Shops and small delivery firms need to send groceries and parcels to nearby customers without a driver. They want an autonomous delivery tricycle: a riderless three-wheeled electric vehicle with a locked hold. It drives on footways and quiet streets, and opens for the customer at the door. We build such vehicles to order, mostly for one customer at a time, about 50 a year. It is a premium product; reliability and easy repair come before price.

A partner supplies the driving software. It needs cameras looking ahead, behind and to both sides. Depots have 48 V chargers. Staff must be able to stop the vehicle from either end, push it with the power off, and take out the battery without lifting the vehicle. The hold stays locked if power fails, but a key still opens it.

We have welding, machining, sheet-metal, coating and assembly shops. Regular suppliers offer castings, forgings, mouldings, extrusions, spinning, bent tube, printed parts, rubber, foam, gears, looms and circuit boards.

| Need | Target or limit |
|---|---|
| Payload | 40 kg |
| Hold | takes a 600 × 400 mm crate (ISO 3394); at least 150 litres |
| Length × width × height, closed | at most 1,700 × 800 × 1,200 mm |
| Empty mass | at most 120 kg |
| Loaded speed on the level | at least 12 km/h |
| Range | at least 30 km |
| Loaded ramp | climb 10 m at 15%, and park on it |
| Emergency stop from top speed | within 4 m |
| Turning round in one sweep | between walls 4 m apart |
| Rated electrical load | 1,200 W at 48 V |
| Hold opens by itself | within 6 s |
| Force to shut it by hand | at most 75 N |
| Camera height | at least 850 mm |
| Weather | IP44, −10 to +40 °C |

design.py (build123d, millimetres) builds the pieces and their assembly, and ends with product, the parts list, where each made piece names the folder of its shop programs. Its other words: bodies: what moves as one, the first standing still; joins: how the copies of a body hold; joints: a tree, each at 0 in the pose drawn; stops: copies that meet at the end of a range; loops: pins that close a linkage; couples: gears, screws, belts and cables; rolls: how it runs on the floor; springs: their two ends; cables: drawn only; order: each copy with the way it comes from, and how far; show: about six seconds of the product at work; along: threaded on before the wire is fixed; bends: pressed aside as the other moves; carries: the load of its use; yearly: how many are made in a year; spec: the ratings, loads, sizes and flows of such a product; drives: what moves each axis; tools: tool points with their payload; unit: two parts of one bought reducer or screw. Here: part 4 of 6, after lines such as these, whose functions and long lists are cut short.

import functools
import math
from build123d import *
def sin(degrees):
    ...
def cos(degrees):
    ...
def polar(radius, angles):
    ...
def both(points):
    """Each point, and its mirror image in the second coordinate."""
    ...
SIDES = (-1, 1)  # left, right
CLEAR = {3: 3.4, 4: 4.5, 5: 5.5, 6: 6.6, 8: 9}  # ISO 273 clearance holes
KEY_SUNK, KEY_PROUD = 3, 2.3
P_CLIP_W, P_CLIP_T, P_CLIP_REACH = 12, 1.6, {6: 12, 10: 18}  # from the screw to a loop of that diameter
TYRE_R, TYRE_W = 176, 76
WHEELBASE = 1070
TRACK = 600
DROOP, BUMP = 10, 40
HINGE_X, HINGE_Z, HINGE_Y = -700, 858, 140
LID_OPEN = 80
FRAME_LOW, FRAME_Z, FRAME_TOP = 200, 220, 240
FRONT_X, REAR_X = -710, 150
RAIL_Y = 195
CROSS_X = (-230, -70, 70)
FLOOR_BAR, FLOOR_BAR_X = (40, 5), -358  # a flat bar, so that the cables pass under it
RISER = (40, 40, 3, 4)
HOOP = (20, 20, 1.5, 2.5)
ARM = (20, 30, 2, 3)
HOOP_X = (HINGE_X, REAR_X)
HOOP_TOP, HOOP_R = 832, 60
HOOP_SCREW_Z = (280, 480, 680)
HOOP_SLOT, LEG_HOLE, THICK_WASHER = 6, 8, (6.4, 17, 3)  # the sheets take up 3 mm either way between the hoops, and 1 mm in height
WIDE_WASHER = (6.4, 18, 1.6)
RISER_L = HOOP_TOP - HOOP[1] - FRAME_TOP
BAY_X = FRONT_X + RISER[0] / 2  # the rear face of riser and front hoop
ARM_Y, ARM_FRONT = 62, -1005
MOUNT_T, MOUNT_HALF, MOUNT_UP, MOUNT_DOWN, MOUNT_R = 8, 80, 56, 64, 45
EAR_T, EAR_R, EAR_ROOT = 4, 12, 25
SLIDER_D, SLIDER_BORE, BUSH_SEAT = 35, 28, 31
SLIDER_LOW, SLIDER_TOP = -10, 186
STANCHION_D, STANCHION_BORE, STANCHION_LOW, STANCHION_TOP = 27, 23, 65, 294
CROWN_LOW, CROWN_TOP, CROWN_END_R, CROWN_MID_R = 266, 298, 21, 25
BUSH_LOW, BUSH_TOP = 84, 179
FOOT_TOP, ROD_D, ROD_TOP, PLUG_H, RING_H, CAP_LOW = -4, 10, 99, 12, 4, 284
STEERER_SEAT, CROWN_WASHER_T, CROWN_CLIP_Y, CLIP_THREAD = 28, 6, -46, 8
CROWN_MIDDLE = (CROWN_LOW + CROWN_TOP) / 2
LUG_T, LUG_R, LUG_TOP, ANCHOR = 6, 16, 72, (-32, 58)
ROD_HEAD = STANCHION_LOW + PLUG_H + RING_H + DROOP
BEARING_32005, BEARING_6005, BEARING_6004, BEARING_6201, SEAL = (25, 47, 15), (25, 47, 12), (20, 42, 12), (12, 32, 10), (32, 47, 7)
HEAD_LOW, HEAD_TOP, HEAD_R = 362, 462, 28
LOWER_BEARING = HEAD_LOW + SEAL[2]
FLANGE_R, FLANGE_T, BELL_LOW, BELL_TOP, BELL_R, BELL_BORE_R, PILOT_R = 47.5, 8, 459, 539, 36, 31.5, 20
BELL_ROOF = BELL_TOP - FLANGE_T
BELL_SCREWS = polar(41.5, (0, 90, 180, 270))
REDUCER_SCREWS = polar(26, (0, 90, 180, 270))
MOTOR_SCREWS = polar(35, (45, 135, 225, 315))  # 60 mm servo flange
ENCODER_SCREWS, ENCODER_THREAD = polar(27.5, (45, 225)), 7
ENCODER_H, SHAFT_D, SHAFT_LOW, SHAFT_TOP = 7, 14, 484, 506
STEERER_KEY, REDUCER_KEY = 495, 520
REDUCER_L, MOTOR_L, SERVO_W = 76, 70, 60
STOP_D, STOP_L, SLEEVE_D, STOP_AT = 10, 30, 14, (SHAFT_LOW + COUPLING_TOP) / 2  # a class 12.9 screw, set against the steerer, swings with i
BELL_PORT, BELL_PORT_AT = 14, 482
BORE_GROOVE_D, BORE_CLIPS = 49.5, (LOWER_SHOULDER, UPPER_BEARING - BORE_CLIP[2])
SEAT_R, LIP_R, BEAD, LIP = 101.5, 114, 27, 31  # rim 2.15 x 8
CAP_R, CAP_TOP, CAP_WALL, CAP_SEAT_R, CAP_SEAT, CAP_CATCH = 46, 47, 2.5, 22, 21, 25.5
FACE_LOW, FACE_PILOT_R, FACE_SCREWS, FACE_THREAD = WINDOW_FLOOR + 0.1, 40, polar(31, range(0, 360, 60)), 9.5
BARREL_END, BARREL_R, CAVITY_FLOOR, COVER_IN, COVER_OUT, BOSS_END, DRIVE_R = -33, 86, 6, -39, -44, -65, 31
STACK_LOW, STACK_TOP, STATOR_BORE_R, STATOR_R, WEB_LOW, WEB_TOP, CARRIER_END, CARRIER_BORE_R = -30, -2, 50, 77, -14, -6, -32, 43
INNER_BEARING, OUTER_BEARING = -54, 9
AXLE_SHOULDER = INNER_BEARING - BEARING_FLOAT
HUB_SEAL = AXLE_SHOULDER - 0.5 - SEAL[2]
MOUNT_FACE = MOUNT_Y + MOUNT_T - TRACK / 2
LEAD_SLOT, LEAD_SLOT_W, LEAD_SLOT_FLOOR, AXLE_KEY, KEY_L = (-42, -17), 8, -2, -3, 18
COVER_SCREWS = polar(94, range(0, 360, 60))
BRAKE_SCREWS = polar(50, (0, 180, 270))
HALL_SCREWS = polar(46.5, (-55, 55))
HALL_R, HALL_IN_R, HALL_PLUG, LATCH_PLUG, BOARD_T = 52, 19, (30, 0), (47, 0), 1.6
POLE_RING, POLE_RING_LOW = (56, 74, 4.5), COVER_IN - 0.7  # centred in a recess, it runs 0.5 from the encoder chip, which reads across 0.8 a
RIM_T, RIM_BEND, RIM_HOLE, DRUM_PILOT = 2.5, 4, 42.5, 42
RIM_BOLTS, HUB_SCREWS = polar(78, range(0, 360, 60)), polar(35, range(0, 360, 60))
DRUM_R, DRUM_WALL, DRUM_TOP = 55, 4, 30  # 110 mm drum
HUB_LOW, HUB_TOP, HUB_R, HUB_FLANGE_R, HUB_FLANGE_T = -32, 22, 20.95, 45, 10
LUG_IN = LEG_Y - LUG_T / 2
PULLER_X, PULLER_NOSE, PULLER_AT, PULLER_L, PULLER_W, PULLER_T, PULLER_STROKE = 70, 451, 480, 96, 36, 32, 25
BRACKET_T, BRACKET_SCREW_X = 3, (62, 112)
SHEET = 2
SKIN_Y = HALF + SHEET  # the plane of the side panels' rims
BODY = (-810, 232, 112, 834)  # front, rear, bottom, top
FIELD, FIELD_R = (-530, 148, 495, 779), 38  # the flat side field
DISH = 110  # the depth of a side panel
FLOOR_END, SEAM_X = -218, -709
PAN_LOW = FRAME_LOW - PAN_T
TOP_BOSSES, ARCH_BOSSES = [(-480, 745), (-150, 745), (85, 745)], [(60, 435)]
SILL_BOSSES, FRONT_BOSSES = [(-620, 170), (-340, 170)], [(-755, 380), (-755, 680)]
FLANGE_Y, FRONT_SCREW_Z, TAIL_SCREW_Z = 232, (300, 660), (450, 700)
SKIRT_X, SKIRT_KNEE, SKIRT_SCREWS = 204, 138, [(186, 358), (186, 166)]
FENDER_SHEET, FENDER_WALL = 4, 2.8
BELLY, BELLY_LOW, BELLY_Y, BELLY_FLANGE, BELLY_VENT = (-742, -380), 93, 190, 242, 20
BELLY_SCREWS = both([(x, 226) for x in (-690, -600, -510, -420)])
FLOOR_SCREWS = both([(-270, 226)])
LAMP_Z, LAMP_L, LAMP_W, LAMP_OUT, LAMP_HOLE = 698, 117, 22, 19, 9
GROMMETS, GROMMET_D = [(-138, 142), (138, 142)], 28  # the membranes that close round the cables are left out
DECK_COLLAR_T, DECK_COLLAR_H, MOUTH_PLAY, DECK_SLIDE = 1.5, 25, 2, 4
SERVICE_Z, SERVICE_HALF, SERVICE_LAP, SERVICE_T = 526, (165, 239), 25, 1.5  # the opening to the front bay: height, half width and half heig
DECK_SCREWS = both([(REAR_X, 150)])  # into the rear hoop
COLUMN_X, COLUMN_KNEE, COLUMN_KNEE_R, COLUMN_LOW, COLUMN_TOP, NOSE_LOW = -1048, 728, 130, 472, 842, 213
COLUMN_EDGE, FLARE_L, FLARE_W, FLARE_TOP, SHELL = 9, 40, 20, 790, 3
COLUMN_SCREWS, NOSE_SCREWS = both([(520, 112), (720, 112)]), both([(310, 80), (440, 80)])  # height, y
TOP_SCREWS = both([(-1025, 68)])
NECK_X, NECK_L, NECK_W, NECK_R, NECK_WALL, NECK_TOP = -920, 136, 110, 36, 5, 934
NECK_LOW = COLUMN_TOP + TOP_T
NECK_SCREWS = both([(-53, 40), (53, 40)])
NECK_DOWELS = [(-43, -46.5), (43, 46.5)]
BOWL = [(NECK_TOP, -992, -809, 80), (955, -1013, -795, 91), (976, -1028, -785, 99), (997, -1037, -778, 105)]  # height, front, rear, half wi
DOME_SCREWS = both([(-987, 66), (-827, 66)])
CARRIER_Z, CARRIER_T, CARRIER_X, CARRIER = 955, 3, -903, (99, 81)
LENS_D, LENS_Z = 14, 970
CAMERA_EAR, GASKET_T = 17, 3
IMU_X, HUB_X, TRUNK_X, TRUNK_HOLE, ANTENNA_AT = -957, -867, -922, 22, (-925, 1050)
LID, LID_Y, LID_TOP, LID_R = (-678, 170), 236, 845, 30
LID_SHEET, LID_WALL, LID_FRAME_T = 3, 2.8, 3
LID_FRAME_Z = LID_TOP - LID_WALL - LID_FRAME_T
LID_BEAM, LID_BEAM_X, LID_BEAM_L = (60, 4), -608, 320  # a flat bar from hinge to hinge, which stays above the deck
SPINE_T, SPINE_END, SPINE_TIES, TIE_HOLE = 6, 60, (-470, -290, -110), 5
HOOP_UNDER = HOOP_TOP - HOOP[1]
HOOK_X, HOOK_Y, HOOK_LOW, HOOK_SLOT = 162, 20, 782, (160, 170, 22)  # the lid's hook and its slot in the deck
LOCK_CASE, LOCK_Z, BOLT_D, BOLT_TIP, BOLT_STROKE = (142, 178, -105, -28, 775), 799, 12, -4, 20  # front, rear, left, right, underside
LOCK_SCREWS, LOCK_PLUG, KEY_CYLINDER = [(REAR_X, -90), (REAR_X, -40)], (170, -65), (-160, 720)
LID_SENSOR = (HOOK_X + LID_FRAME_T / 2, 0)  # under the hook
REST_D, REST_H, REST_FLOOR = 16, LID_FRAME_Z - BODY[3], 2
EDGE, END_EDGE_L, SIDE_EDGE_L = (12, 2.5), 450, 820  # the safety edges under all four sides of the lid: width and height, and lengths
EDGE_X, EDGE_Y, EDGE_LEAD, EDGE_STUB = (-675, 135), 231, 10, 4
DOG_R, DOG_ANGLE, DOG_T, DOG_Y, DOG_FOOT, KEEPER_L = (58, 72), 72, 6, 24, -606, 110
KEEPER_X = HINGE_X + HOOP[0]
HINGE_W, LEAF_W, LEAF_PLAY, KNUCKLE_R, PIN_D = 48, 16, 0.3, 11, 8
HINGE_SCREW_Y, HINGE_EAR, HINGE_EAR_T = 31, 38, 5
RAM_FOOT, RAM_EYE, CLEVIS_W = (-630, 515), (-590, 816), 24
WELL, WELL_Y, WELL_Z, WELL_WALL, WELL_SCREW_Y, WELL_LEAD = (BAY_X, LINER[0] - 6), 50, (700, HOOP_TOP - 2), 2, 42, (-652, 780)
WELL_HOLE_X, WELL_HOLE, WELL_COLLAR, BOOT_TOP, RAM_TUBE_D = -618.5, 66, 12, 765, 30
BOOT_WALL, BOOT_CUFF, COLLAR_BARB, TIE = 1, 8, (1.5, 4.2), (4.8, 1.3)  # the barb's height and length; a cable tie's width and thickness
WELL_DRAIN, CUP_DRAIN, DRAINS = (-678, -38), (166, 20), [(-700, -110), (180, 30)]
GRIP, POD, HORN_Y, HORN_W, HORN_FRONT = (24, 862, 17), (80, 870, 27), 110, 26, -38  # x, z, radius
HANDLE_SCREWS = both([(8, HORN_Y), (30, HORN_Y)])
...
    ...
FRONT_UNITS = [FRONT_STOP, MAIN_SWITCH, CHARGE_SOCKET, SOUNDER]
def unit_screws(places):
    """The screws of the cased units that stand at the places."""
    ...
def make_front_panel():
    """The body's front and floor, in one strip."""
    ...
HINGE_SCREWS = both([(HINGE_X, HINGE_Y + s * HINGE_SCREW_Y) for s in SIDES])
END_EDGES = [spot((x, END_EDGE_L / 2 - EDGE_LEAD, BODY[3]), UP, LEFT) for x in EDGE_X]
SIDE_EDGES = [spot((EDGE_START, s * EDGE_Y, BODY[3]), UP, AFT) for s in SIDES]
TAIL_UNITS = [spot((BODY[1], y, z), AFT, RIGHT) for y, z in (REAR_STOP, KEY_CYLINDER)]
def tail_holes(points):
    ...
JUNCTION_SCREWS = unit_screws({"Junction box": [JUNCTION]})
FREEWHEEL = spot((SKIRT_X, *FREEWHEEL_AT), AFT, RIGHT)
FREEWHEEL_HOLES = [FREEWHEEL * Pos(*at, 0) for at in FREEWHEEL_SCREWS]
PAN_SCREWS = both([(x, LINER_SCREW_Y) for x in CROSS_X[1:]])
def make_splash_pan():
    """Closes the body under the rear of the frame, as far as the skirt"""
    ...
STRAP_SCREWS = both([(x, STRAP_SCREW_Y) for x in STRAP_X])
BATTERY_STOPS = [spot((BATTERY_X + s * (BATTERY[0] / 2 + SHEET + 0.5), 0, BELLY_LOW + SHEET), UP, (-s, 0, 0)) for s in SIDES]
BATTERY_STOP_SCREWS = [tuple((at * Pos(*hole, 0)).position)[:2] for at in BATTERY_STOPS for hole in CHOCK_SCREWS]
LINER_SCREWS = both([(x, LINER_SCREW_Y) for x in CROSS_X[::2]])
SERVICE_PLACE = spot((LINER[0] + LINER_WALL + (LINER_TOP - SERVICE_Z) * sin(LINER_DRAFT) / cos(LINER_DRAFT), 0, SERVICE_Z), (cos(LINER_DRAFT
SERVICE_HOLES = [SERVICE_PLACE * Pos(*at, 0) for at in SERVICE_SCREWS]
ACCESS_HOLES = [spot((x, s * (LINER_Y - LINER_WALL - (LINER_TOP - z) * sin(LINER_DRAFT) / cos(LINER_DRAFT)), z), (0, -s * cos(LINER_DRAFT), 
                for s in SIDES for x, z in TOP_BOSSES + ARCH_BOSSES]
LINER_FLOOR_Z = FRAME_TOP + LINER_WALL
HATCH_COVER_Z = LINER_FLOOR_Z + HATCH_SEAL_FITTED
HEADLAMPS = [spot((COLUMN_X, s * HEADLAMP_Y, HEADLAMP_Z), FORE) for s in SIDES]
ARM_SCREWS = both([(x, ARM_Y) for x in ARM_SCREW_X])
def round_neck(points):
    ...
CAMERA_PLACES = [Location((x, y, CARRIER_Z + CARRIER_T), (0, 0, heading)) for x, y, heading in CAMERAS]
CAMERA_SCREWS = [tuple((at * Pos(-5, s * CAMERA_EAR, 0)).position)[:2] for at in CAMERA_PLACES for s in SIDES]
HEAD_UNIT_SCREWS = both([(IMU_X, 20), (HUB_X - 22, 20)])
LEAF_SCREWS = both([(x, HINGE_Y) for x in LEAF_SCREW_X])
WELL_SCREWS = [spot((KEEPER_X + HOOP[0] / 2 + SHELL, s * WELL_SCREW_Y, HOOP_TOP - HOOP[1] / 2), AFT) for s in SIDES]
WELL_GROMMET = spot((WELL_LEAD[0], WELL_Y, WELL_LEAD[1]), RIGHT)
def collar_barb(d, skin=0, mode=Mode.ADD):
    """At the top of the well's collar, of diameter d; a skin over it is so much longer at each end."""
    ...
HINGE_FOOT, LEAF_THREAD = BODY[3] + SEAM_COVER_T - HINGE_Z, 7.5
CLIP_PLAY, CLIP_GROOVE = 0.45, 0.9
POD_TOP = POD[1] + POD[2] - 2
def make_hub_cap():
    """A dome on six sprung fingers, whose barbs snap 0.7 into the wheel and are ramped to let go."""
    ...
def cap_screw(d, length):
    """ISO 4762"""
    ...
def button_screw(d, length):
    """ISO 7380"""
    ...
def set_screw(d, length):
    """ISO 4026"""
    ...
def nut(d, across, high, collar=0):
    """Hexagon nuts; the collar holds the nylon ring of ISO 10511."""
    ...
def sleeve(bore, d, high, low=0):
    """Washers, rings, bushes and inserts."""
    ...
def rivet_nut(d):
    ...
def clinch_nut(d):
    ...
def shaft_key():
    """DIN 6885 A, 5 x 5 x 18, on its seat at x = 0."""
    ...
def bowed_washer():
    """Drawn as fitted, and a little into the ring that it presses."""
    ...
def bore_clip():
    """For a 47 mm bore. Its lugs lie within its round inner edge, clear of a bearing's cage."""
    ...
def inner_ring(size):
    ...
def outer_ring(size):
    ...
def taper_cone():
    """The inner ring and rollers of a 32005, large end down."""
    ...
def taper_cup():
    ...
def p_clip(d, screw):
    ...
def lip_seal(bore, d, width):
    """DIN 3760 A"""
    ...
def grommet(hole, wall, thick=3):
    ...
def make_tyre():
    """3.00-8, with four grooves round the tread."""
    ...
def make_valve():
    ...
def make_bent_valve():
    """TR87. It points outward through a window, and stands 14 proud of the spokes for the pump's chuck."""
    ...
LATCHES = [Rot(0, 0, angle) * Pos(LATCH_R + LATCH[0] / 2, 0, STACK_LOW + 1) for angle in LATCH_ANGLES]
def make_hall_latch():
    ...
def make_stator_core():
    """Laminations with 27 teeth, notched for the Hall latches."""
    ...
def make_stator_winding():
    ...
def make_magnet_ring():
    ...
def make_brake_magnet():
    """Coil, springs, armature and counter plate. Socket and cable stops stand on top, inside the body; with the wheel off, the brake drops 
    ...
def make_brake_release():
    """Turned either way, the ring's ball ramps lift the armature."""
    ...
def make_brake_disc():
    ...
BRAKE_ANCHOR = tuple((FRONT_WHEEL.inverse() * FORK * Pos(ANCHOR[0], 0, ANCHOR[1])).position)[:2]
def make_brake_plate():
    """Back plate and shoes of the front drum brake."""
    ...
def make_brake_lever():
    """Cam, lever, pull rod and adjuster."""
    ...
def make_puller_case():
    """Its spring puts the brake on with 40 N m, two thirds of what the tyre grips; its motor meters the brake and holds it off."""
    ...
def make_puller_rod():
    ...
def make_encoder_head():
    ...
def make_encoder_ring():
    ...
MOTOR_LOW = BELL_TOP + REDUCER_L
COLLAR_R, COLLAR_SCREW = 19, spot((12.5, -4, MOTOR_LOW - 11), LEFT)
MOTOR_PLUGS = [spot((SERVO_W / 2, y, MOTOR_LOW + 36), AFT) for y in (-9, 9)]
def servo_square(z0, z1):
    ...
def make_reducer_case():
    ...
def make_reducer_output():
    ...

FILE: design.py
@piece
def make_reducer_input():
    """Its slit collar grips the motor's shaft."""
    with BuildPart() as p:
        spin([(0, BELL_TOP + 30.1), (20, BELL_TOP + 30.1), (20, MOTOR_LOW - 27.1), (COLLAR_R, MOTOR_LOW - 27.1), (COLLAR_R, MOTOR_LOW - 5), (SHAFT_D / 2, MOTOR_LOW - 5), (SHAFT_D / 2, MOTOR_LOW - 26), (0, MOTOR_LOW - 26)])
        block(0, COLLAR_R, -0.75, 0.75, MOTOR_LOW - 26, MOTOR_LOW, Mode.SUBTRACT)
        drill([COLLAR_SCREW * Pos(0, 0, COLLAR_R)], 8, COLLAR_R)
        drill([COLLAR_SCREW], CLEAR[4], 4)
        drill([COLLAR_SCREW], 4, COLLAR_R + 4)
    return p.part


@piece
def make_servo_case():
    top = MOTOR_LOW + MOTOR_L
    with BuildPart() as p:
        servo_square(MOTOR_LOW + 6, top)
        rod(13, MOTOR_LOW + 6, top, polar(37, (45, 135, 225, 315)), Mode.SUBTRACT)
        servo_square(MOTOR_LOW, MOTOR_LOW + 6)
        rod(50, MOTOR_LOW - 3, MOTOR_LOW)
        spin([(0, MOTOR_LOW - 3), (7.05, MOTOR_LOW - 3), (7.05, MOTOR_LOW + 10), (15.5, MOTOR_LOW + 10), (15.5, top - 22), (7.05, top - 22), (7.05, top - 8), (0, top - 8)], Mode.SUBTRACT)
        drill(on(MOTOR_SCREWS, MOTOR_LOW + 6), CLEAR[4], 6)
        with Locations(MOTOR_PLUGS):
            Cylinder(6, SOCKET_H, align=LOW)
    return p.part


@piece
def make_servo_rotor():
    top = MOTOR_LOW + MOTOR_L
    return turned([(0, MOTOR_LOW - 25), (7, MOTOR_LOW - 25, 0.5), (7, MOTOR_LOW + 10.1), (15, MOTOR_LOW + 10.1), (15, top - 22.1), (7, top - 22.1), (7, top - 9), (0, top - 9)])


def ram_length(angle):
    """From pin to pin, with the lid open by that angle."""
    u, v = RAM_EYE[0] - HINGE_X, RAM_EYE[1] - HINGE_Z
    return math.dist(RAM_FOOT, (HINGE_X + u * cos(angle) - v * sin(angle), HINGE_Z + u * sin(angle) + v * cos(angle)))


RAM_L, RAM_STROKE = ram_length(0), ram_length(LID_OPEN) - ram_length(0)
RAM = spot((RAM_FOOT[0], 0, RAM_FOOT[1]), (RAM_EYE[0] - RAM_FOOT[0], 0, RAM_EYE[1] - RAM_FOOT[1]), (RAM_EYE[1] - RAM_FOOT[1], 0, RAM_FOOT[0] - RAM_EYE[0]))
RAM_MOTOR, RAM_PISTON = (0, 42, 130), (24, 62, 70)  # the spindle's nut: diameter and heights


@piece
def make_actuator_case():
    eye = RISER[0] / 2 - 0.5
    with BuildPart() as p:
        extrude(outline([(-11, -11, 10), (11, -11, 10), (11, 24), (-11, 24)], Plane.XZ), amount=eye, both=True)
        push(rectangle(-20, 20, -20, 62, 18), UP, 24, 54)
        rod(RAM_TUBE_D, 54, RAM_L - 45)
        rod(36, 54, RAM_MOTOR[2], [RAM_MOTOR[:2]])
        rod(SOCKET_D, RAM_MOTOR[2], RAM_MOTOR[2] + SOCKET_H, [RAM_MOTOR[:2]])
        rod(20.1, 60, RAM_L, mode=Mode.SUBTRACT)
        rod(RAM_PISTON[0] + 0.1, 60, RAM_PISTON[2] + round(RAM_STROKE, 1), mode=Mode.SUBTRACT)
        drill([spot((0, -eye, 0), LEFT)], PIN_D, 2 * eye)
    return p.part


@piece
def make_actuator_rod():
    """It pushes and pulls, and its nut meets a stop in the tube at full stroke: the lid can neither fall nor blow over.

    The clutch holds 31 N m at the open lid, a wind of 15 m/s. Under a hand on the grip it slips, at 40 N open and 55 N nearly shut,
    so that the lid can be shut without power, and no pull overloads the spindle.
    """
    with BuildPart() as p:
        rod(*RAM_PISTON)
        rod(20, RAM_PISTON[2], RAM_L - 28)
        extrude(outline([(-9, RAM_L - 28), (9, RAM_L - 28), (9, RAM_L + 9, 8), (-9, RAM_L + 9, 8)], Plane.XZ), amount=CLEVIS_W / 2, both=True)
        block(-10, 10, -SPINE_T / 2 - 0.4, SPINE_T / 2 + 0.4, RAM_L - 20, RAM_L + 10, Mode.SUBTRACT)
        drill([spot((0, -CLEVIS_W / 2, RAM_L), LEFT)], PIN_D, CLEVIS_W)
    return p.part


BOOT_FOOT, BOOT_FOOT_D = Pos(WELL_HOLE_X, 0, WELL_Z[0] + WELL_COLLAR + 1), WELL_HOLE + 2 * WELL_WALL - 0.4
BOOT_NECK, BOOT_NECK_D = RAM * Pos(0, 0, BOOT_TOP - RAM_FOOT[1] - 6), RAM_TUBE_D - 0.4


@piece
def make_actuator_boot():
    """Clamped behind the barb of the well's collar and on the actuator's tube, with which it swings; its folds are left out"""
    with BuildPart() as p:
        for more, mode in ((2 * BOOT_WALL, Mode.ADD), (0, Mode.SUBTRACT)):
            with BuildSketch(BOOT_FOOT) as foot:
                Circle((BOOT_FOOT_D + more) / 2)
            with BuildSketch(BOOT_NECK) as neck:
                Circle((BOOT_NECK_D + more) / 2)
            extrude(foot.sketch, amount=WELL_WALL - WELL_COLLAR - 1, mode=mode)
            collar_barb(BOOT_FOOT_D + more, more / 2, mode)
            loft([foot.sketch, neck.sketch], mode=mode)
            extrude(neck.sketch, amount=BOOT_CUFF, mode=mode)
    return p.part


def boot_clamp(d):
    """A cable tie, drawn tight round a cuff with a bore of d."""
    (width, thick), r = TIE, d / 2 + BOOT_WALL
    with BuildPart() as p:
        rod(2 * (r + thick), 0, width)
        block(-4, 4, -r - 6, -r + 1, 0, width)
        rod(2 * r, 0, width, mode=Mode.SUBTRACT)
    return p.part


BOLT = spot((HOOK_X + LID_FRAME_T / 2, BOLT_TIP, LOCK_Z), RIGHT)
LOCK_RELEASE = spot((LOCK_PLUG[0], LOCK_CASE[2], LOCK_Z), LEFT)


@piece
def make_lock_case():
    *plan, low = LOCK_CASE
    with BuildPart() as p:
        push(rectangle(*plan, 3), UP, low, HOOP_UNDER)
        with Locations(spot((*LOCK_PLUG, low), DOWN), LOCK_RELEASE):
            Cylinder(SOCKET_D / 2, SOCKET_H, align=LOW)
        drill([BOLT], BOLT_D + 0.1, 52 + BOLT_STROKE)
        drill(on(LOCK_SCREWS, HOOP_UNDER), CLEAR[5], HOOP_UNDER - low)
    return p.part


@piece
def make_lock_bolt():
    return turned([(0, -52), (BOLT_D / 2, -52), (BOLT_D / 2, 0, 2), (0, 0)])


@piece
def safety_edge(length):
    width, high = EDGE
    with BuildPart() as p:
        push(outline([(-width / 2, 0), (width / 2, 0), (width / 2, high, 1.5), (-width / 2, high, 1.5)], Plane.YZ), AFT, -EDGE_LEAD, length - EDGE_LEAD)
        rod(EDGE_STUB, -SOCKET_H, 0)
    return p.part


SIZES = {"Battery": BATTERY, "Camera": CAMERA, "Inertial unit": IMU, "Head hub": HEAD_HUB, **{name: size for name, (size, _) in UNITS.items()}}
FEET = {"Inertial unit": both([(0, 20)]), "Head hub": both([(-22, 20)]), **{name: screws for name, (_, screws) in UNITS.items()}}
FOOT_THREAD, FOOT_T = 10, 3


def socket_place(unit, name):
    at = SOCKETS[unit][name]
    return spot((*at, SIZES[unit][2])) if len(at) == 2 else spot(at[:3], at[3])


@piece
def cased(unit, fins=0):
    """A unit in its case, with its sockets, its cooling grooves and the screw holes in its base."""
    length, width, high = SIZES[unit]
    with BuildPart() as p:
        push(rectangle(-length / 2, length / 2, -width / 2, width / 2, 4), UP, 0, high)
        chamfer(p.edges().group_by(Axis.Z)[-1], 1.5)
        for z, s in both([(high - 6 - 5 * k, 1) for k in range(fins)]):
            block(-length / 2, length / 2, *sorted((s * (width / 2 - 5), s * width)), z - 2.5, z, Mode.SUBTRACT)
        with Locations([socket_place(unit, name) for name in SOCKETS[unit]]):
            Cylinder(SOCKET_D / 2, SOCKET_H, align=LOW)
        if unit in RACK:
            drill(on(FEET[unit], high), 11, high - FOOT_T)
            drill(on(FEET[unit], FOOT_T), CLEAR[4], FOOT_T)
        elif unit in FEET:
            drill(on(FEET[unit], 0, DOWN), 4, FOOT_THREAD)
    return p.part


@piece
def make_battery():
    (length, width, deep, bar), top = BATTERY_GRIP, BATTERY[2]
    with BuildPart() as p:
        add(cased("Battery"))
        push(rectangle(-length / 2, length / 2, -width / 2, width / 2, 8), UP, top - deep, top, Mode.SUBTRACT)
        block(-bar / 2, bar / 2, -width / 2, width / 2, top - bar / 2, top)
    return p.part


@piece
def make_camera():
    ears = both([(-5, CAMERA_EAR)])
    with BuildPart() as p:
        add(cased("Camera"))
        push(rectangle(-10, 0, -CAMERA_EAR - 4, CAMERA_EAR + 4, 3), UP, 0, 3)
        with Locations(spot((CAMERA[0] / 2, 0, LENS_Z - CARRIER_Z - CARRIER_T), AFT)):
            Cylinder(LENS_D / 2, 20, align=LOW)
        drill(on(ears, 3), CLEAR[3], 3)
    return p.part


@piece
def make_antenna():
    return turned([(0, 0), (16, 0), (16, -9, 2), (3, -9), (3, -12), (0, -12)])


@piece
def make_tail_lamp():
    with BuildPart() as p:
        push(rectangle(-LAMP_L / 2, LAMP_L / 2, -LAMP_W / 2, LAMP_W / 2, 6), UP, 0, 7)
        fillet(p.edges().group_by(Axis.Z)[-1], 3)
        rod(LAMP_HOLE - 1, -SOCKET_H, 0)
    return p.part


PANEL_THREAD, PANEL_BACK, SENSOR_BACK = 12, 30, 22


def panel_unit(front):
    """For a 22 mm panel hole."""
    return turned([(0, -PANEL_BACK), (10, -PANEL_BACK, 1), (10, -PANEL_THREAD), (11, -PANEL_THREAD), (11, 0), *front])


@piece
def make_stop_button():
    return panel_unit([(15, 0), (15, 8), (9, 8), (9, 14), (20, 14), (20, 21, 1), (12, 25), (0, 26)])


@piece
def make_main_switch():
    with BuildPart() as p:
        add(panel_unit([(16, 0), (16, 8, 2), (0, 8)]))
        block(-14, 14, -3, 3, 8, 22)
    return p.part


@piece
def make_charge_socket():
    return panel_unit([(15, 0), (15, 3), (12, 3), (12, 14, 1.5), (0, 14)])


@piece
def make_sounder():
    with BuildPart() as p:
        add(panel_unit([(15, 0), (15, 6, 1.5), (0, 6)]))
        drill(on([(0, 0)] + polar(7, range(0, 360, 60)), 6), 3, 3)
    return p.part


@piece
def make_headlamp():
    return panel_unit([(15, 0), (15, 1), (11, 2.5), (0, 3)])


@piece
def make_key_cylinder():
    with BuildPart() as p:
        add(panel_unit([(14, 0), (14, 2.5, 1), (0, 2.5)]))
        block(-1, 1, -4, 4, -8, 2.5, Mode.SUBTRACT)
    return p.part


@piece
def barrel_sensor(d):
    return turned([(0, -SENSOR_BACK), (d / 2, -SENSOR_BACK, 0.6), (d / 2, 0), (d / 2 + 3, 0), (d / 2 + 3, 2.2, 1), (0, 2.2)])


@piece
def make_toggle():
    with BuildPart() as p:
        block(-6.5, 6.5, -4, 4, -13, -3)
        block(-5, 5, -0.4, 0.4, -18, -13)
        rod(6, -3, 5)
        spin([(0, 5), (1.35, 5), (1.6, 14.7, 1), (0, 14.7)])
    return p.part


# ================================================================ where each copy stands
def at_hubs(places):
    return [hub * at for hub in HUBS for at in places]


def up_fork(height):
    return [FORK * Pos(0, 0, height)]


def in_legs(height=0):
    return [FORK * Pos(x, y, height) for x, y in LEGS]


def each_side(points, x_dir=AFT):
    return [spot((x, s * SKIN_Y, z), (0, s, 0), x_dir) for s in SIDES for x, z in points]


def on_rack(points, out=SHEET):
    return [spot((BAY_X + out, y, z), AFT, RIGHT) for y, z in points]


def behind_panel(places, wall=SHEET):
    return [at * Rot(180, 0, 0) * Pos(0, 0, wall) for at in places]


HERE = [Location()]
BOSSES = TOP_BOSSES + ARCH_BOSSES + SILL_BOSSES + FRONT_BOSSES
LEG_SCREWS = each_side([(x, z) for x in HOOP_X for z in HOOP_SCREW_Z])
WALL_SCREWS = [spot((x, s * FLANGE_Y, z), way) for x, way, heights in ((BODY[0], FORE, FRONT_SCREW_Z), (BODY[1], AFT, TAIL_SCREW_Z)) for z in heights for s in SIDES]
HINGES = [spot((HINGE_X, s * HINGE_Y, HINGE_Z), LEFT, AFT) for s in SIDES]
LONG_PINS = [spot((HINGE_X, s * (HINGE_Y + HINGE_W / 2), HINGE_Z), (0, s, 0), DOWN) for s in SIDES] + [spot((RAM_FOOT[0], -HINGE_W / 2, RAM_FOOT[1]), LEFT, FORE)]
SHORT_PIN = spot((RAM_EYE[0], -CLEVIS_W / 2, RAM_EYE[1]), LEFT, UP)
SONARS = front_holes(FRONT_SONARS) + tail_holes(REAR_SONARS)
HEADSET = [FORK * Pos(0, 0, LOWER_BEARING), FORK * spot((0, 0, HEAD_TOP), DOWN)]
LEAD_CLIPS = [spot((x, y, PAN_LOW), DOWN, (0, y, 0)) for x, y in PAN_SCREWS[:2]]
BOARD_PLACE = on_rack([BOARD_AT], SHEET + BOARD_LIFT)[0]

AT = {
    # Frame
    "End member": [Location((x, 0, FRAME_Z), (0, 0, 90)) for x in (FRONT_X, REAR_X)],
    "Side rail": [Pos((FRONT_X + REAR_X) / 2, s * RAIL_Y, FRAME_Z) for s in SIDES],
    "Cross member": [Location((x, 0, FRAME_Z), (0, 0, 90)) for x in CROSS_X],
    "Floor bar": [Location((FLOOR_BAR_X, 0, FRAME_TOP - FLOOR_BAR[1] / 2), (0, 0, 90))],
    "Wheel mount": at_hubs([Pos(0, 0, MOUNT_FACE - MOUNT_T)]),
    "Riser": [spot((FRONT_X, 0, FRAME_TOP + RISER_L / 2), AFT, UP)],
    "Actuator ear": [spot((RAM_FOOT[0], s * (RISER[0] + EAR_T) / 2, RAM_FOOT[1]), LEFT, AFT) for s in SIDES],
    "Head stay": [STAY],
    "Head tube": [FORK],
    "Front hoop": [Pos(HOOP_X[0], 0, 0)],
    "Rear hoop": [Pos(HOOP_X[1], 0, 0)],
    "Mast arm": [Pos(ARM_MIDDLE, s * ARM_Y, COLUMN_TOP - ARM[1] / 2) for s in SIDES],
    "Dog keeper": [Location((KEEPER_X, 0, HOOP_TOP - HOOP[1] / 2), (0, 0, 90))],
    "Front leg nut": [Pos(HOOP_X[0], 0, 0) * at for at in LEG_HOLES],
    "Rear leg nut": [Pos(HOOP_X[1], 0, 0) * at for at in LEG_HOLES],
    "Liner nut": on(LINER_SCREWS, FRAME_TOP),
    "Pan nut": on(PAN_SCREWS, FRAME_LOW, DOWN),
    "Lock nut": on(LOCK_SCREWS, HOOP_UNDER, DOWN),
    "Rack nut": [Pos(HOOP_X[0], 0, 0) * at for at in RACK_HOLES],
    "Deck nut": on(DECK_SCREWS, HOOP_TOP),
    "Hinge nut": on(HINGE_SCREWS, HOOP_TOP),
    "Mast nut": on(ARM_SCREWS, COLUMN_TOP),
    "Puller nut": [STAY * at for at in PULLER_HOLES],
    "Well nut": [at * Pos(0, 0, -SHELL) for at in WELL_SCREWS],
    # Fork
    "Steerer": [FORK],
    "Crown": [FORK],
    "Crown washer": up_fork(CROWN_LOW - CROWN_WASHER_T),
    "Crown screw": [FORK * spot((0, 0, CROWN_LOW - CROWN_WASHER_T), DOWN)],
    "Cable clip": [FORK * CROWN_CLIP],
    "Clip screw": [FORK * CROWN_CLIP * Pos(0, 0, P_CLIP_T)],
    "Stanchion": in_legs(),
    "Fork cap": in_legs(),
    "Stop plug": in_legs(),
    "Rebound ring": in_legs(ROD_HEAD - RING_H),
    "Stop rod": in_legs(),
    "Fork spring": in_legs(ROD_TOP),
    "Slider": in_legs(),
    "Slider foot": in_legs(),
    "Axle lug": [at * Rot(90, 0, 0) for at in in_legs()],
    "Fork arch": HERE,
    "Bump buffer": in_legs(FOOT_TOP),
    "Slider bush": in_legs(),
    "Wiper": in_legs(BUSH_TOP),
    "Rod screw": [at * spot((0, 0, SLIDER_LOW - 4), DOWN) for at in in_legs()],
    # Headset and steering drive
    "Headset inner ring": HEADSET,
    "Headset outer ring": HEADSET,
    "Headset clip": [FORK * Pos(0, 0, z) for z in BORE_CLIPS],
    "Headset seal": [FORK * Pos(0, 0, HEAD_LOW)],
    "Headset spacer": [FORK],
    "Encoder head": [FORK],
    "Encoder screw": [FORK * at for at in on(ENCODER_SCREWS, HEAD_TOP + 6)],
    "Encoder ring": [FORK],
    "Headset nut": up_fork(HEAD_TOP + ENCODER_H),
    "Steering key": [FORK * Pos(d / 2 - KEY_SUNK, 0, z) for d, z in ((SHAFT_D, STEERER_KEY), (SHAFT_D, REDUCER_KEY), (STEERER_SEAT, CROWN_MIDDLE))],
    "Coupling": [FORK],
    "Coupling disc": [FORK],
    "Drive hub": [FORK],
    "Coupling screw": [FORK * at for at in SET_SCREWS],
    "Stop screw": [FORK * STOP_SCREW],
    "Drive bell": [FORK],
    "Stop sleeve": [FORK * STOP_SCREW],
    "Bell bush": [FORK * BELL_WAY],
    "Bell screw": [FORK * at for at in on(BELL_SCREWS, BELL_LOW + FLANGE_T)],
    "Reducer case": [FORK],
    "Reducer output": [FORK],
    "Reducer input": [FORK],
    "Collar screw": [FORK * COLLAR_SCREW],
    "Reducer screw": [FORK * at for at in on(REDUCER_SCREWS, BELL_ROOF, DOWN)],
    "Servo case": [FORK],
    "Servo rotor": [FORK],
    "Servo screw": [FORK * at for at in on(MOTOR_SCREWS, MOTOR_LOW + 6)],
    # Front wheel and brake
    "Tyre": [FRONT_WHEEL] + HUBS,
    "Rim half": [FRONT_WHEEL],
    "Valve rim half": [FRONT_WHEEL * Rot(180, 0, 0)],
    "Valve": [FRONT_WHEEL * Rot(180, 0, 0) * RIM_VALVE],
    "Rim bolt": [FRONT_WHEEL * at for at in on(RIM_BOLTS, -RIM_T, DOWN)],
    "Rim nut": [FRONT_WHEEL * at for at in on(RIM_BOLTS, RIM_T)],
    "Front hub": [FRONT_WHEEL],
    "Brake drum": [FRONT_WHEEL],
    "Hub screw": [FRONT_WHEEL * at for at in on(HUB_SCREWS, RIM_T + DRUM_WALL)],
    "Front bearing inner ring": [FRONT_WHEEL * Pos(0, 0, z) for z in (HUB_LOW, HUB_TOP - BEARING_6201[2])],
    "Front bearing outer ring": [FRONT_WHEEL * Pos(0, 0, z) for z in (HUB_LOW, HUB_TOP - BEARING_6201[2])],
    "Hub spacer": [FRONT_WHEEL],
    "Axle spacer": [FRONT_WHEEL],
    "Front axle": [FRONT_WHEEL],
    "Front washer": [spot((-WHEELBASE, s * (LUG_IN + LUG_T), TYRE_R), (0, s, 0)) for s in SIDES],
    "Front nut": [spot((-WHEELBASE, s * (LUG_IN + LUG_T + 2.5), TYRE_R), (0, s, 0)) for s in SIDES],
    "Brake plate": [FRONT_WHEEL],
    "Brake lever": [FRONT_WHEEL],
    "Anchor screw": [FRONT_WHEEL * Pos(*BRAKE_ANCHOR, LUG_IN + LUG_T)],
    "Puller bracket": [FORK],
    "Bracket nut": behind_panel([FORK * at for at in PULLER_FEET], BRACKET_T),
    "Bracket screw": [FORK * at for at in BRACKET_HOLES],
    "Puller case": [FORK],
    "Puller rod": [FORK],
    "Puller screw": [FORK * at * Pos(0, 0, PULLER_T) for at in PULLER_FEET],
    # Rear wheels; what is inside them
    "Wheel body": HUBS,
    "Wheel face": HUBS,
    "Face screw": at_hubs(on(FACE_SCREWS, BEAD)),
    "Bent valve": at_hubs([WHEEL_VALVE]),
    "Motor cover": HUBS,
    "Cover screw": at_hubs(on(COVER_SCREWS, COVER_OUT + COUNTERBORE_DEEP, DOWN)),
    "Hub cap": HUBS,
    "Rear axle": HUBS,
    "Inner bearing inner ring": at_hubs([Pos(0, 0, INNER_BEARING)]),
    "Inner bearing outer ring": at_hubs([Pos(0, 0, INNER_BEARING)]),
    "Outer bearing inner ring": at_hubs([Pos(0, 0, OUTER_BEARING)]),
    "Outer bearing outer ring": at_hubs([Pos(0, 0, OUTER_BEARING)]),
    "Hub seal": at_hubs([Pos(0, 0, HUB_SEAL)]),
    "Bearing spring": at_hubs([Pos(0, 0, AXLE_SHOULDER)]),
    "Axle key": at_hubs([Pos(10 - KEY_SUNK, 0, AXLE_KEY)]),
    "Stator carrier": HUBS,
    "Stator core": HUBS,
    "Stator winding": HUBS,
    "Hall latch": at_hubs(LATCHES),
    "Magnet ring": HUBS,
    "Hall board": at_hubs([Pos(0, 0, CARRIER_END) * Rot(180, 0, 0)]),
    "Hall screw": at_hubs(on(HALL_SCREWS, CARRIER_END - BOARD_T, DOWN)),
    "Pole ring": at_hubs([Pos(0, 0, POLE_RING_LOW)]),
    "Bearing washer": at_hubs([Pos(0, 0, CAP_SEAT)]),
    "Bearing nut": at_hubs([Pos(0, 0, CAP_SEAT + 3)]),
    "Axle washer": at_hubs(on([(0, 0)], MOUNT_FACE - MOUNT_T, DOWN)),
    "Axle nut": at_hubs(on([(0, 0)], MOUNT_FACE - MOUNT_T - 3, DOWN)),
    "Brake magnet": HUBS,
    "Brake disc": HUBS,
    "Brake release": HUBS,
    "Brake screw": at_hubs(on(BRAKE_SCREWS, MOUNT_FACE - MOUNT_T, DOWN)),
    # Body
    "Front panel": HERE,

    "Grommet": [spot((FLOOR_END, y, z), AFT) for y, z in GROMMETS],
    "Left side frame": HERE,
    "Left arch liner": HERE,
    "Right side frame": HERE,
    "Right arch liner": HERE,
    "Leg washer": LEG_SCREWS,
    "Leg screw": [at * Pos(0, 0, THICK_WASHER[2]) for at in LEG_SCREWS],
    "Wall nut": [at * Rot(180, 0, 0) * Pos(0, 0, 2 * SHEET) for at in WALL_SCREWS],
    "Front screw": WALL_SCREWS[:4],
    "Tail screw": WALL_SCREWS[4:],
    "Floor nut": on(BELLY_SCREWS + FLOOR_SCREWS, BODY[2] + 2 * SHEET),
    "Floor screw": on(FLOOR_SCREWS, BODY[2], DOWN),
    "Fender nut": [at * Rot(180, 0, 0) * Pos(0, 0, SHEET) for at in each_side(FENDER_NUTS)],
    "Splash pan": HERE,
    "Lead clip": LEAD_CLIPS,
    "Pan screw": on(PAN_SCREWS[:2], PAN_LOW - P_CLIP_T, DOWN) + on(PAN_SCREWS[2:], PAN_LOW, DOWN),
    "Lamp grommet": each_side([LAMP_WAY]),
    "Rear skirt": HERE,
    "Skirt nut": [at * Rot(180, 0, 0) * Pos(0, 0, 2 * SHEET) for at in each_side(SKIRT_SCREWS)],
    "Skirt screw": each_side(SKIRT_SCREWS),
    "Left panel": [spot((0, -SKIN_Y, 0), LEFT, AFT)],
    "Right panel": [spot((0, SKIN_Y, 0), RIGHT, FORE)],
    "Top boss": each_side(TOP_BOSSES),
    "Arch boss": each_side(ARCH_BOSSES, UP),
    "Sill boss": each_side(SILL_BOSSES, UP),
    "Front boss": each_side(FRONT_BOSSES),
    "Panel insert": [at * Rot(180, 0, 0) for at in each_side(BOSSES)],
    "Panel screw": [at * Rot(180, 0, 0) * Pos(0, 0, SHEET) for at in each_side(BOSSES)],
    "Tail lamp": [spot((LAMP.position.X, s * (SKIN_Y + LAMP_OUT), LAMP_Z), (DISH, s * (BODY[1] - FIELD[1]), 0), UP) for s in SIDES],
    "Fender": at_hubs([Pos(0, 0, SKIN_Y - TRACK / 2)]),
    "Fender washer": [at * Pos(0, 0, FENDER_WALL) for at in each_side(FENDER_NUTS)],
    "Fender screw": [at * Pos(0, 0, FENDER_WALL + WIDE_WASHER[2]) for at in each_side(FENDER_NUTS)],
    "Cargo liner": HERE,
    "Service nut": SERVICE_HOLES,
    "Hatch nut": on(HATCH_SCREWS, LINER_FLOOR_Z),
    "Liner plug": ACCESS_HOLES,
    "Service cover": [SERVICE_PLACE],
    "Service screw": [at * Pos(0, 0, SERVICE_T) for at in SERVICE_HOLES],
    "Hatch seal": HERE,
    "Hatch cover": HERE,
    "Hatch screw": on(HATCH_SCREWS, HATCH_COVER_Z + HATCH_T),
    "Liner washer": on(LINER_SCREWS, LINER_FLOOR_Z),
    "Liner screw": on(LINER_SCREWS, LINER_FLOOR_Z + 2),
    "Top deck": HERE,
    "Deck collar": [spot((0, 0, HOOP_TOP - DECK_COLLAR_H / 2), way, AFT) for way in (DOWN, UP)],
    "Seam cover": HERE,
    "Lid rest": on(DECK_SCREWS, BODY[3]),
    "Deck screw": on(DECK_SCREWS, BODY[3] + REST_FLOOR),
    # Nose, column and head
    "Nose": HERE,
    "Nose insert": [spot((BODY[0], y, z), AFT) for z, y in NOSE_SCREWS],
    "Nose screw": [spot((BODY[0] + SHEET, y, z), AFT) for z, y in NOSE_SCREWS],
    "Left column": HERE,
    "Right column": HERE,
    "Headlamp": HEADLAMPS,
    "Headlamp nut": behind_panel(HEADLAMPS, SHELL),
    "Column insert": [spot((BODY[0], y, z), AFT) for z, y in COLUMN_SCREWS],
    "Column screw": [spot((BODY[0] + SHEET, y, z), AFT) for z, y in COLUMN_SCREWS],
    "Top insert": on(TOP_SCREWS, COLUMN_TOP),
    "Top plate": HERE,
    "Top screw": on(TOP_SCREWS, NECK_LOW),
    "Mast screw": on(ARM_SCREWS, NECK_LOW),
    "Neck": [Pos(NECK_X, 0, NECK_LOW)],
    "Neck dowel": on(round_neck(NECK_DOWELS), NECK_LOW - 6),
    "Neck screw": on(round_neck(NECK_SCREWS), COLUMN_TOP, DOWN),
    "Head bowl": HERE,
    "Sensor carrier": HERE,
    "Trunk grommet": [Pos(TRUNK_X, 0, CARRIER_Z + CARRIER_T)],
    "Carrier screw": on(round_neck(NECK_SCREWS), CARRIER_Z + CARRIER_T),
    "Camera": CAMERA_PLACES,
    "Camera screw": on(CAMERA_SCREWS, CARRIER_Z + CARRIER_T + 3),
    "Inertial unit": [Pos(IMU_X, 0, CARRIER_Z + CARRIER_T)],
    "Head hub": [Pos(HUB_X, 0, CARRIER_Z + CARRIER_T)],
    "Sensor screw": on(HEAD_UNIT_SCREWS, CARRIER_Z, DOWN),
    "Head gasket": HERE,
    "Sensor cap": HERE,
    "Cap insert": on(DOME_SCREWS, BOWL[-1][0], DOWN),
    "Antenna": [Pos(ANTENNA_AT[0], 0, ANTENNA_AT[1])],
    "Cap screw": on(DOME_SCREWS, BOWL[-1][0] - 5, DOWN),
    # Lid
    "Lid seal": HERE,
    "Safety edge": END_EDGES,
    "Side edge": SIDE_EDGES,
    "Hinge base": HINGES,
    "Hinge screw": on(HINGE_SCREWS, HINGE_Z + HINGE_FOOT + HINGE_EAR_T),
    "Lid skin": HERE,
    "Lid frame": HERE,
    "Lid beam": [Location((LID_BEAM_X, 0, LID_FRAME_Z - LID_BEAM[1] / 2), (0, 0, 90))],
    "Lid spine": HERE,
    "Lid dog": [Pos(0, s * DOG_Y, 0) for s in SIDES],
    "Lid grommet": [Pos(POD[0], 0, LID_FRAME_Z + LID_FRAME_T)],
    "Hinge leaf": HINGES,
    "Hinge bush": HINGES,
    "Leaf screw": on(LEAF_SCREWS, LID_FRAME_Z, DOWN),
    "Lid handle": HERE,
    "Handle insert": on(HANDLE_SCREWS, LID_TOP, DOWN),
    "Handle washer": on(HANDLE_SCREWS, LID_FRAME_Z - SKIN_PLAY, DOWN),
    "Handle screw": on(HANDLE_SCREWS, LID_FRAME_Z - SKIN_PLAY - HANDLE_WASHER_T, DOWN),
    "Lid switch": [Pos(POD[0], 0, POD_TOP)],
    "Lid switch nut": [Pos(POD[0], 0, POD_TOP)],
    "Actuator case": [RAM],
    "Actuator rod": [RAM],
    "Actuator well": HERE,
    "Actuator boot": HERE,
    "Tube clamp": [BOOT_NECK * Pos(0, 0, (BOOT_CUFF - TIE[0]) / 2)],
    "Collar clamp": [Pos(WELL_HOLE_X, 0, WELL_Z[0] + WELL_WALL)],
    "Well grommet": [WELL_GROMMET],
    "Well screw": WELL_SCREWS,
    "Drain grommet": [Pos(*at, z) * Rot(180, 0, 0) for at, z in zip(DRAINS, (BELLY_LOW, PAN_LOW))],
    "Long pin": LONG_PINS,
    "Short pin": [SHORT_PIN],
    "Pin clip": [at * Pos(0, 0, -grip - CLIP_PLAY - 0.8) for at, grip in zip(LONG_PINS + [SHORT_PIN], [HINGE_W] * 3 + [CLEVIS_W])],
    "Lock case": HERE,
    "Lock bolt": [BOLT],
    "Lock screw": on(LOCK_SCREWS, LOCK_CASE[4] - SHEET, DOWN),
    "Key cylinder": TAIL_UNITS[1:],
    "Sensor plate": HERE,
    "Hook cup": HERE,
    "Lid sensor": [Pos(*LID_SENSOR, LOCK_CASE[4] + WELL_WALL)],
    "Lid sensor nut": on([LID_SENSOR], LOCK_CASE[4] - SHEET, DOWN),
    # Battery and electrics
    "Belly plate": HERE,
    "Belly screw": on(BELLY_SCREWS, BODY[2] - SHEET, DOWN),
    "Battery pad": [Pos(BATTERY_X, 0, BELLY_LOW + SHEET)],
    "Battery": [Pos(BATTERY_X, 0, BELLY_LOW + SHEET + PAD_T)],
    "Battery strap": [Pos(x, 0, 0) for x in STRAP_X],
    "Strap nut": on(STRAP_SCREWS, BELLY_LOW, DOWN),
    "Strap screw": on(STRAP_SCREWS, BELLY_LOW + 2 * SHEET),
    "Battery stop": BATTERY_STOPS,
    "Battery stop nut": on(BATTERY_STOP_SCREWS, BELLY_LOW + 2 * SHEET),
    "Battery stop screw": on(BATTERY_STOP_SCREWS, BELLY_LOW, DOWN),
    "Heat plate": [Pos(0, 0, BODY[2] + SHEET)],
    "Wheel driver": [Pos(x, y, BODY[2] + SHEET + HEAT_T) for x, y in LOW_BAY["Wheel driver"]],
    "Low bay screw": on(unit_screws(LOW_BAY), BODY[2], DOWN),
    "Electronics rack": on_rack([(0, 0)], 0),
    "Rack screw": on_rack(RACK_SCREWS),
    "Computer": on_rack(RACK["Computer"]),
    "Modem": on_rack(RACK["Modem"]),
    "Steering driver": on_rack(RACK["Steering driver"]),
    "Main fuse": on_rack(RACK["Main fuse"]),
    "Contactor": on_rack(RACK["Contactor"]),
    "Bus block": on_rack(RACK["Bus block"]),
    "12 V converter": on_rack(RACK["Converter"][:1]),
    "24 V converter": on_rack(RACK["Converter"][1:]),
    "Unit nut": [spot((BAY_X, y, z), FORE) for y, z in unit_screws(RACK)],
    "Unit screw": on_rack(unit_screws(RACK), SHEET + FOOT_T),
    "Standoff": on_rack(STANDOFFS, 0),
    "Vehicle board": [BOARD_PLACE],
    "Cover gasket": on_rack([BOARD_AT]),
    "Board cover": [BOARD_PLACE],
    "Lead seal": [BOARD_PLACE * Pos(0, 0, COVER_TOP)],
    "Board screw": on_rack(STANDOFFS, SHEET + BOARD_LIFT + COVER_TOP),
    "Junction box": [spot((SKIRT_X - SHEET, *JUNCTION), FORE, LEFT)],
    "Junction screw": tail_holes(JUNCTION_SCREWS),
    "Freewheel case": [FREEWHEEL],
    "Freewheel lever": [FREEWHEEL],
    "Freewheel nut": behind_panel(FREEWHEEL_HOLES),
    "Freewheel screw": [at * Pos(0, 0, FOOT_T) for at in FREEWHEEL_HOLES],
    "Stop button": front_holes([FRONT_STOP]) + TAIL_UNITS[:1],
    "Main switch": front_holes([MAIN_SWITCH]),
    "Charge socket": front_holes([CHARGE_SOCKET]),
    "Sounder": front_holes([SOUNDER]),
    "Panel nut": behind_panel(front_holes(FRONT_UNITS) + TAIL_UNITS),
    "Sonar": SONARS,
    "Sonar nut": behind_panel(SONARS),
}


def placed(name, shape):
    return [at * shape for at in AT[name]]


if __name__ == "__main__":
    assembly = Compound(children=[
        *placed("End member", make_end_member()),  # End member
        *placed("Side rail", make_side_rail()),  # Side rail
        *placed("Cross member", make_cross_member()),  # Cross member
        *placed("Floor bar", make_floor_bar()),  # Floor bar
        *placed("Wheel mount", make_wheel_mount()),  # Wheel mount
        *placed("Riser", make_riser()),  # Riser
        *placed("Actuator ear", make_actuator_ear()),  # Actuator ear
        *placed("Head stay", make_head_stay()),  # Head stay
        *placed("Head tube", make_head_tube()),  # Head tube
        *placed("Front hoop", make_front_hoop()),  # Front hoop
        *placed("Rear hoop", make_rear_hoop()),  # Rear hoop
        *placed("Mast arm", make_mast_arm()),  # Mast arm
        *placed("Dog keeper", make_dog_keeper()),  # Dog keeper
        *placed("Front leg nut", rivet_nut(6)),  # Front leg nut
        *placed("Rear leg nut", rivet_nut(6)),  # Rear leg nut
        *placed("Liner nut", rivet_nut(6)),  # Liner nut
        *placed("Pan nut", rivet_nut(6)),  # Pan nut
        *placed("Lock nut", rivet_nut(5)),  # Lock nut
        *placed("Rack nut", rivet_nut(5)),  # Rack nut
        *placed("Deck nut", rivet_nut(5)),  # Deck nut
        *placed("Hinge nut", rivet_nut(5)),  # Hinge nut
        *placed("Mast nut", rivet_nut(5)),  # Mast nut
        *placed("Puller nut", rivet_nut(5)),  # Puller nut
        *placed("Well nut", rivet_nut(5)),  # Well nut
        *placed("Steerer", make_steerer()),  # Steerer
        *placed("Crown", make_crown()),  # Crown
        *placed("Crown washer", sleeve(8.4, 35, CROWN_WASHER_T)),  # Crown washer
        *placed("Crown screw", cap_screw(8, 20)),  # Crown screw
        *placed("Cable clip", p_clip(6, 4)),  # Cable clip
        *placed("Clip screw", button_screw(4, 8)),  # Clip screw
        *placed("Stanchion", make_stanchion()),  # Stanchion
        *placed("Fork cap", make_fork_cap()),  # Fork cap
        *placed("Stop plug", make_stop_plug()),  # Stop plug
        *placed("Rebound ring", sleeve(0.97 * ROD_D, 21, RING_H)),  # Rebound ring
        *placed("Stop rod", make_stop_rod()),  # Stop rod
        *placed("Fork spring", make_fork_spring()),  # Fork spring
        *placed("Slider", make_slider()),  # Slider
        *placed("Slider foot", make_slider_foot()),  # Slider foot
        *placed("Axle lug", make_axle_lug()),  # Axle lug
        *placed("Fork arch", make_fork_arch()),  # Fork arch
        *placed("Bump buffer", sleeve(0.97 * ROD_D, 25, STANCHION_LOW - BUMP - FOOT_TOP)),  # Bump buffer
        *placed("Slider bush", make_slider_bush()),  # Slider bush
        *placed("Wiper", lip_seal(STANCHION_D, BUSH_SEAT, SLIDER_TOP - BUSH_TOP)),  # Wiper
        *placed("Rod screw", cap_screw(6, 20)),  # Rod screw
        *placed("Headset inner ring", taper_cone()),  # Headset inner ring
        *placed("Headset outer ring", taper_cup()),  # Headset outer ring
        *placed("Headset clip", bore_clip()),  # Headset clip
        *placed("Headset seal", lip_seal(*SEAL)),  # Headset seal
        *placed("Headset spacer", make_headset_spacer()),  # Headset spacer
        *placed("Encoder head", make_encoder_head()),  # Encoder head
        *placed("Encoder screw", cap_screw(3, 12)),  # Encoder screw
        *placed("Encoder ring", make_encoder_ring()),  # Encoder ring
        *placed("Headset nut", nut(24, 36, 12)),  # Headset nut
        *placed("Steering key", shaft_key()),  # Steering key
        *placed("Coupling", make_coupling()),  # Coupling
        *placed("Coupling disc", make_coupling_disc()),  # Coupling disc
        *placed("Drive hub", make_drive_hub()),  # Drive hub
        *placed("Coupling screw", set_screw(5, 10)),  # Coupling screw
        *placed("Stop screw", cap_screw(10, 30)),  # Stop screw
        *placed("Drive bell", make_drive_bell()),  # Drive bell
        *placed("Stop sleeve", sleeve(0.97 * STOP_D, SLEEVE_D, -1.5, -15.5)),  # Stop sleeve
        *placed("Bell bush", sleeve(BELL_PORT - 6, 1.03 * BELL_PORT, 0, -4)),  # Bell bush
        *placed("Bell screw", cap_screw(5, 16)),  # Bell screw
        *placed("Reducer case", make_reducer_case()),  # Reducer case
        *placed("Reducer output", make_reducer_output()),  # Reducer output
        *placed("Reducer input", make_reducer_input()),  # Reducer input
        *placed("Collar screw", cap_screw(4, 14)),  # Collar screw
        *placed("Reducer screw", cap_screw(5, 16)),  # Reducer screw
        *placed("Servo case", make_servo_case()),  # Servo case
        *placed("Servo rotor", make_servo_rotor()),  # Servo rotor
        *placed("Servo screw", cap_screw(4, 14)),  # Servo screw
        *placed("Tyre", make_tyre()),  # Tyre
        *placed("Rim half", make_rim_half()),  # Rim half
        *placed("Valve rim half", make_valve_rim_half()),  # Valve rim half
        *placed("Valve", make_valve()),  # Valve
        *placed("Rim bolt", cap_screw(6, 14)),  # Rim bolt
        *placed("Rim nut", nut(6, 10, 5.2, 1.8)),  # Rim nut
        *placed("Front hub", make_front_hub()),  # Front hub
        *placed("Brake drum", make_brake_drum()),  # Brake drum
        *placed("Hub screw", cap_screw(6, 20)),  # Hub screw
        *placed("Front bearing inner ring", inner_ring(BEARING_6201)),  # Front bearing inner ring
        *placed("Front bearing outer ring", outer_ring(BEARING_6201)),  # Front bearing outer ring
        *placed("Hub spacer", make_hub_spacer()),  # Hub spacer
        *placed("Axle spacer", make_axle_spacer()),  # Axle spacer
        *placed("Front axle", make_front_axle()),  # Front axle
        *placed("Front washer", sleeve(13, 24, 2.5)),  # Front washer
        *placed("Front nut", nut(12, 18, 10.8, 3.6)),  # Front nut
        *placed("Brake plate", make_brake_plate()),  # Brake plate
        *placed("Brake lever", make_brake_lever()),  # Brake lever
        *placed("Anchor screw", cap_screw(8, 20)),  # Anchor screw
        *placed("Puller bracket", make_puller_bracket()),  # Puller bracket
        *placed("Bracket nut", clinch_nut(5)),  # Bracket nut
        *placed("Bracket screw", button_screw(5, 12)),  # Bracket screw
        *placed("Puller case", make_puller_case()),  # Puller case
        *placed("Puller rod", make_puller_rod()),  # Puller rod
        *placed("Puller screw", cap_screw(5, 40)),  # Puller screw
        *placed("Wheel body", make_wheel_body()),  # Wheel body
        *placed("Wheel face", make_wheel_face()),  # Wheel face
        *placed("Face screw", cap_screw(6, 14)),  # Face screw
        *placed("Bent valve", make_bent_valve()),  # Bent valve
        *placed("Motor cover", make_motor_cover()),  # Motor cover
        *placed("Cover screw", cap_screw(5, 16)),  # Cover screw
        *placed("Hub cap", make_hub_cap()),  # Hub cap
        *placed("Rear axle", make_rear_axle()),  # Rear axle
        *placed("Inner bearing inner ring", inner_ring(BEARING_6005)),  # Inner bearing inner ring
        *placed("Inner bearing outer ring", outer_ring(BEARING_6005)),  # Inner bearing outer ring
        *placed("Outer bearing inner ring", inner_ring(BEARING_6004)),  # Outer bearing inner ring
        *placed("Outer bearing outer ring", outer_ring(BEARING_6004)),  # Outer bearing outer ring
        *placed("Hub seal", lip_seal(*SEAL)),  # Hub seal
        *placed("Bearing spring", bowed_washer()),  # Bearing spring
        *placed("Axle key", shaft_key()),  # Axle key
        *placed("Stator carrier", make_stator_carrier()),  # Stator carrier
        *placed("Stator core", make_stator_core()),  # Stator core
        *placed("Stator winding", make_stator_winding()),  # Stator winding
        *placed("Hall latch", make_hall_latch()),  # Hall latch
        *placed("Magnet ring", make_magnet_ring()),  # Magnet ring
        *placed("Hall board", make_hall_board()),  # Hall board
        *placed("Hall screw", button_screw(3, 8)),  # Hall screw
        *placed("Pole ring", sleeve(*POLE_RING)),  # Pole ring
        *placed("Bearing washer", sleeve(16.2, 26, 3)),  # Bearing washer
        *placed("Bearing nut", nut(16, 24, 8)),  # Bearing nut
        *placed("Axle washer", sleeve(17, 30, 3)),  # Axle washer
        *placed("Axle nut", nut(16, 24, 14.8, 4.8)),  # Axle nut
        *placed("Brake magnet", make_brake_magnet()),  # Brake magnet
        *placed("Brake disc", make_brake_disc()),  # Brake disc
        *placed("Brake release", make_brake_release()),  # Brake release
        *placed("Brake screw", cap_screw(6, 20)),  # Brake screw
        *placed("Front panel", make_front_panel()),  # Front panel
        *placed("Grommet", grommet(GROMMET_D, SHEET)),  # Grommet
        *placed("Left side frame", make_left_side_frame()),  # Left side frame
        *placed("Left arch liner", make_left_arch_liner()),  # Left arch liner
        *placed("Right side frame", make_right_side_frame()),  # Right side frame
        *placed("Right arch liner", make_right_arch_liner()),  # Right arch liner
        *placed("Leg washer", sleeve(*THICK_WASHER)),  # Leg washer
        *placed("Leg screw", button_screw(6, 16)),  # Leg screw
        *placed("Wall nut", clinch_nut(5)),  # Wall nut
        *placed("Front screw", button_screw(5, 8)),  # Front screw
        *placed("Tail screw", button_screw(5, 8)),  # Tail screw
        *placed("Floor nut", clinch_nut(6)),  # Floor nut
        *placed("Floor screw", button_screw(6, 10)),  # Floor screw
        *placed("Fender nut", clinch_nut(6)),  # Fender nut
        *placed("Splash pan", make_splash_pan()),  # Splash pan
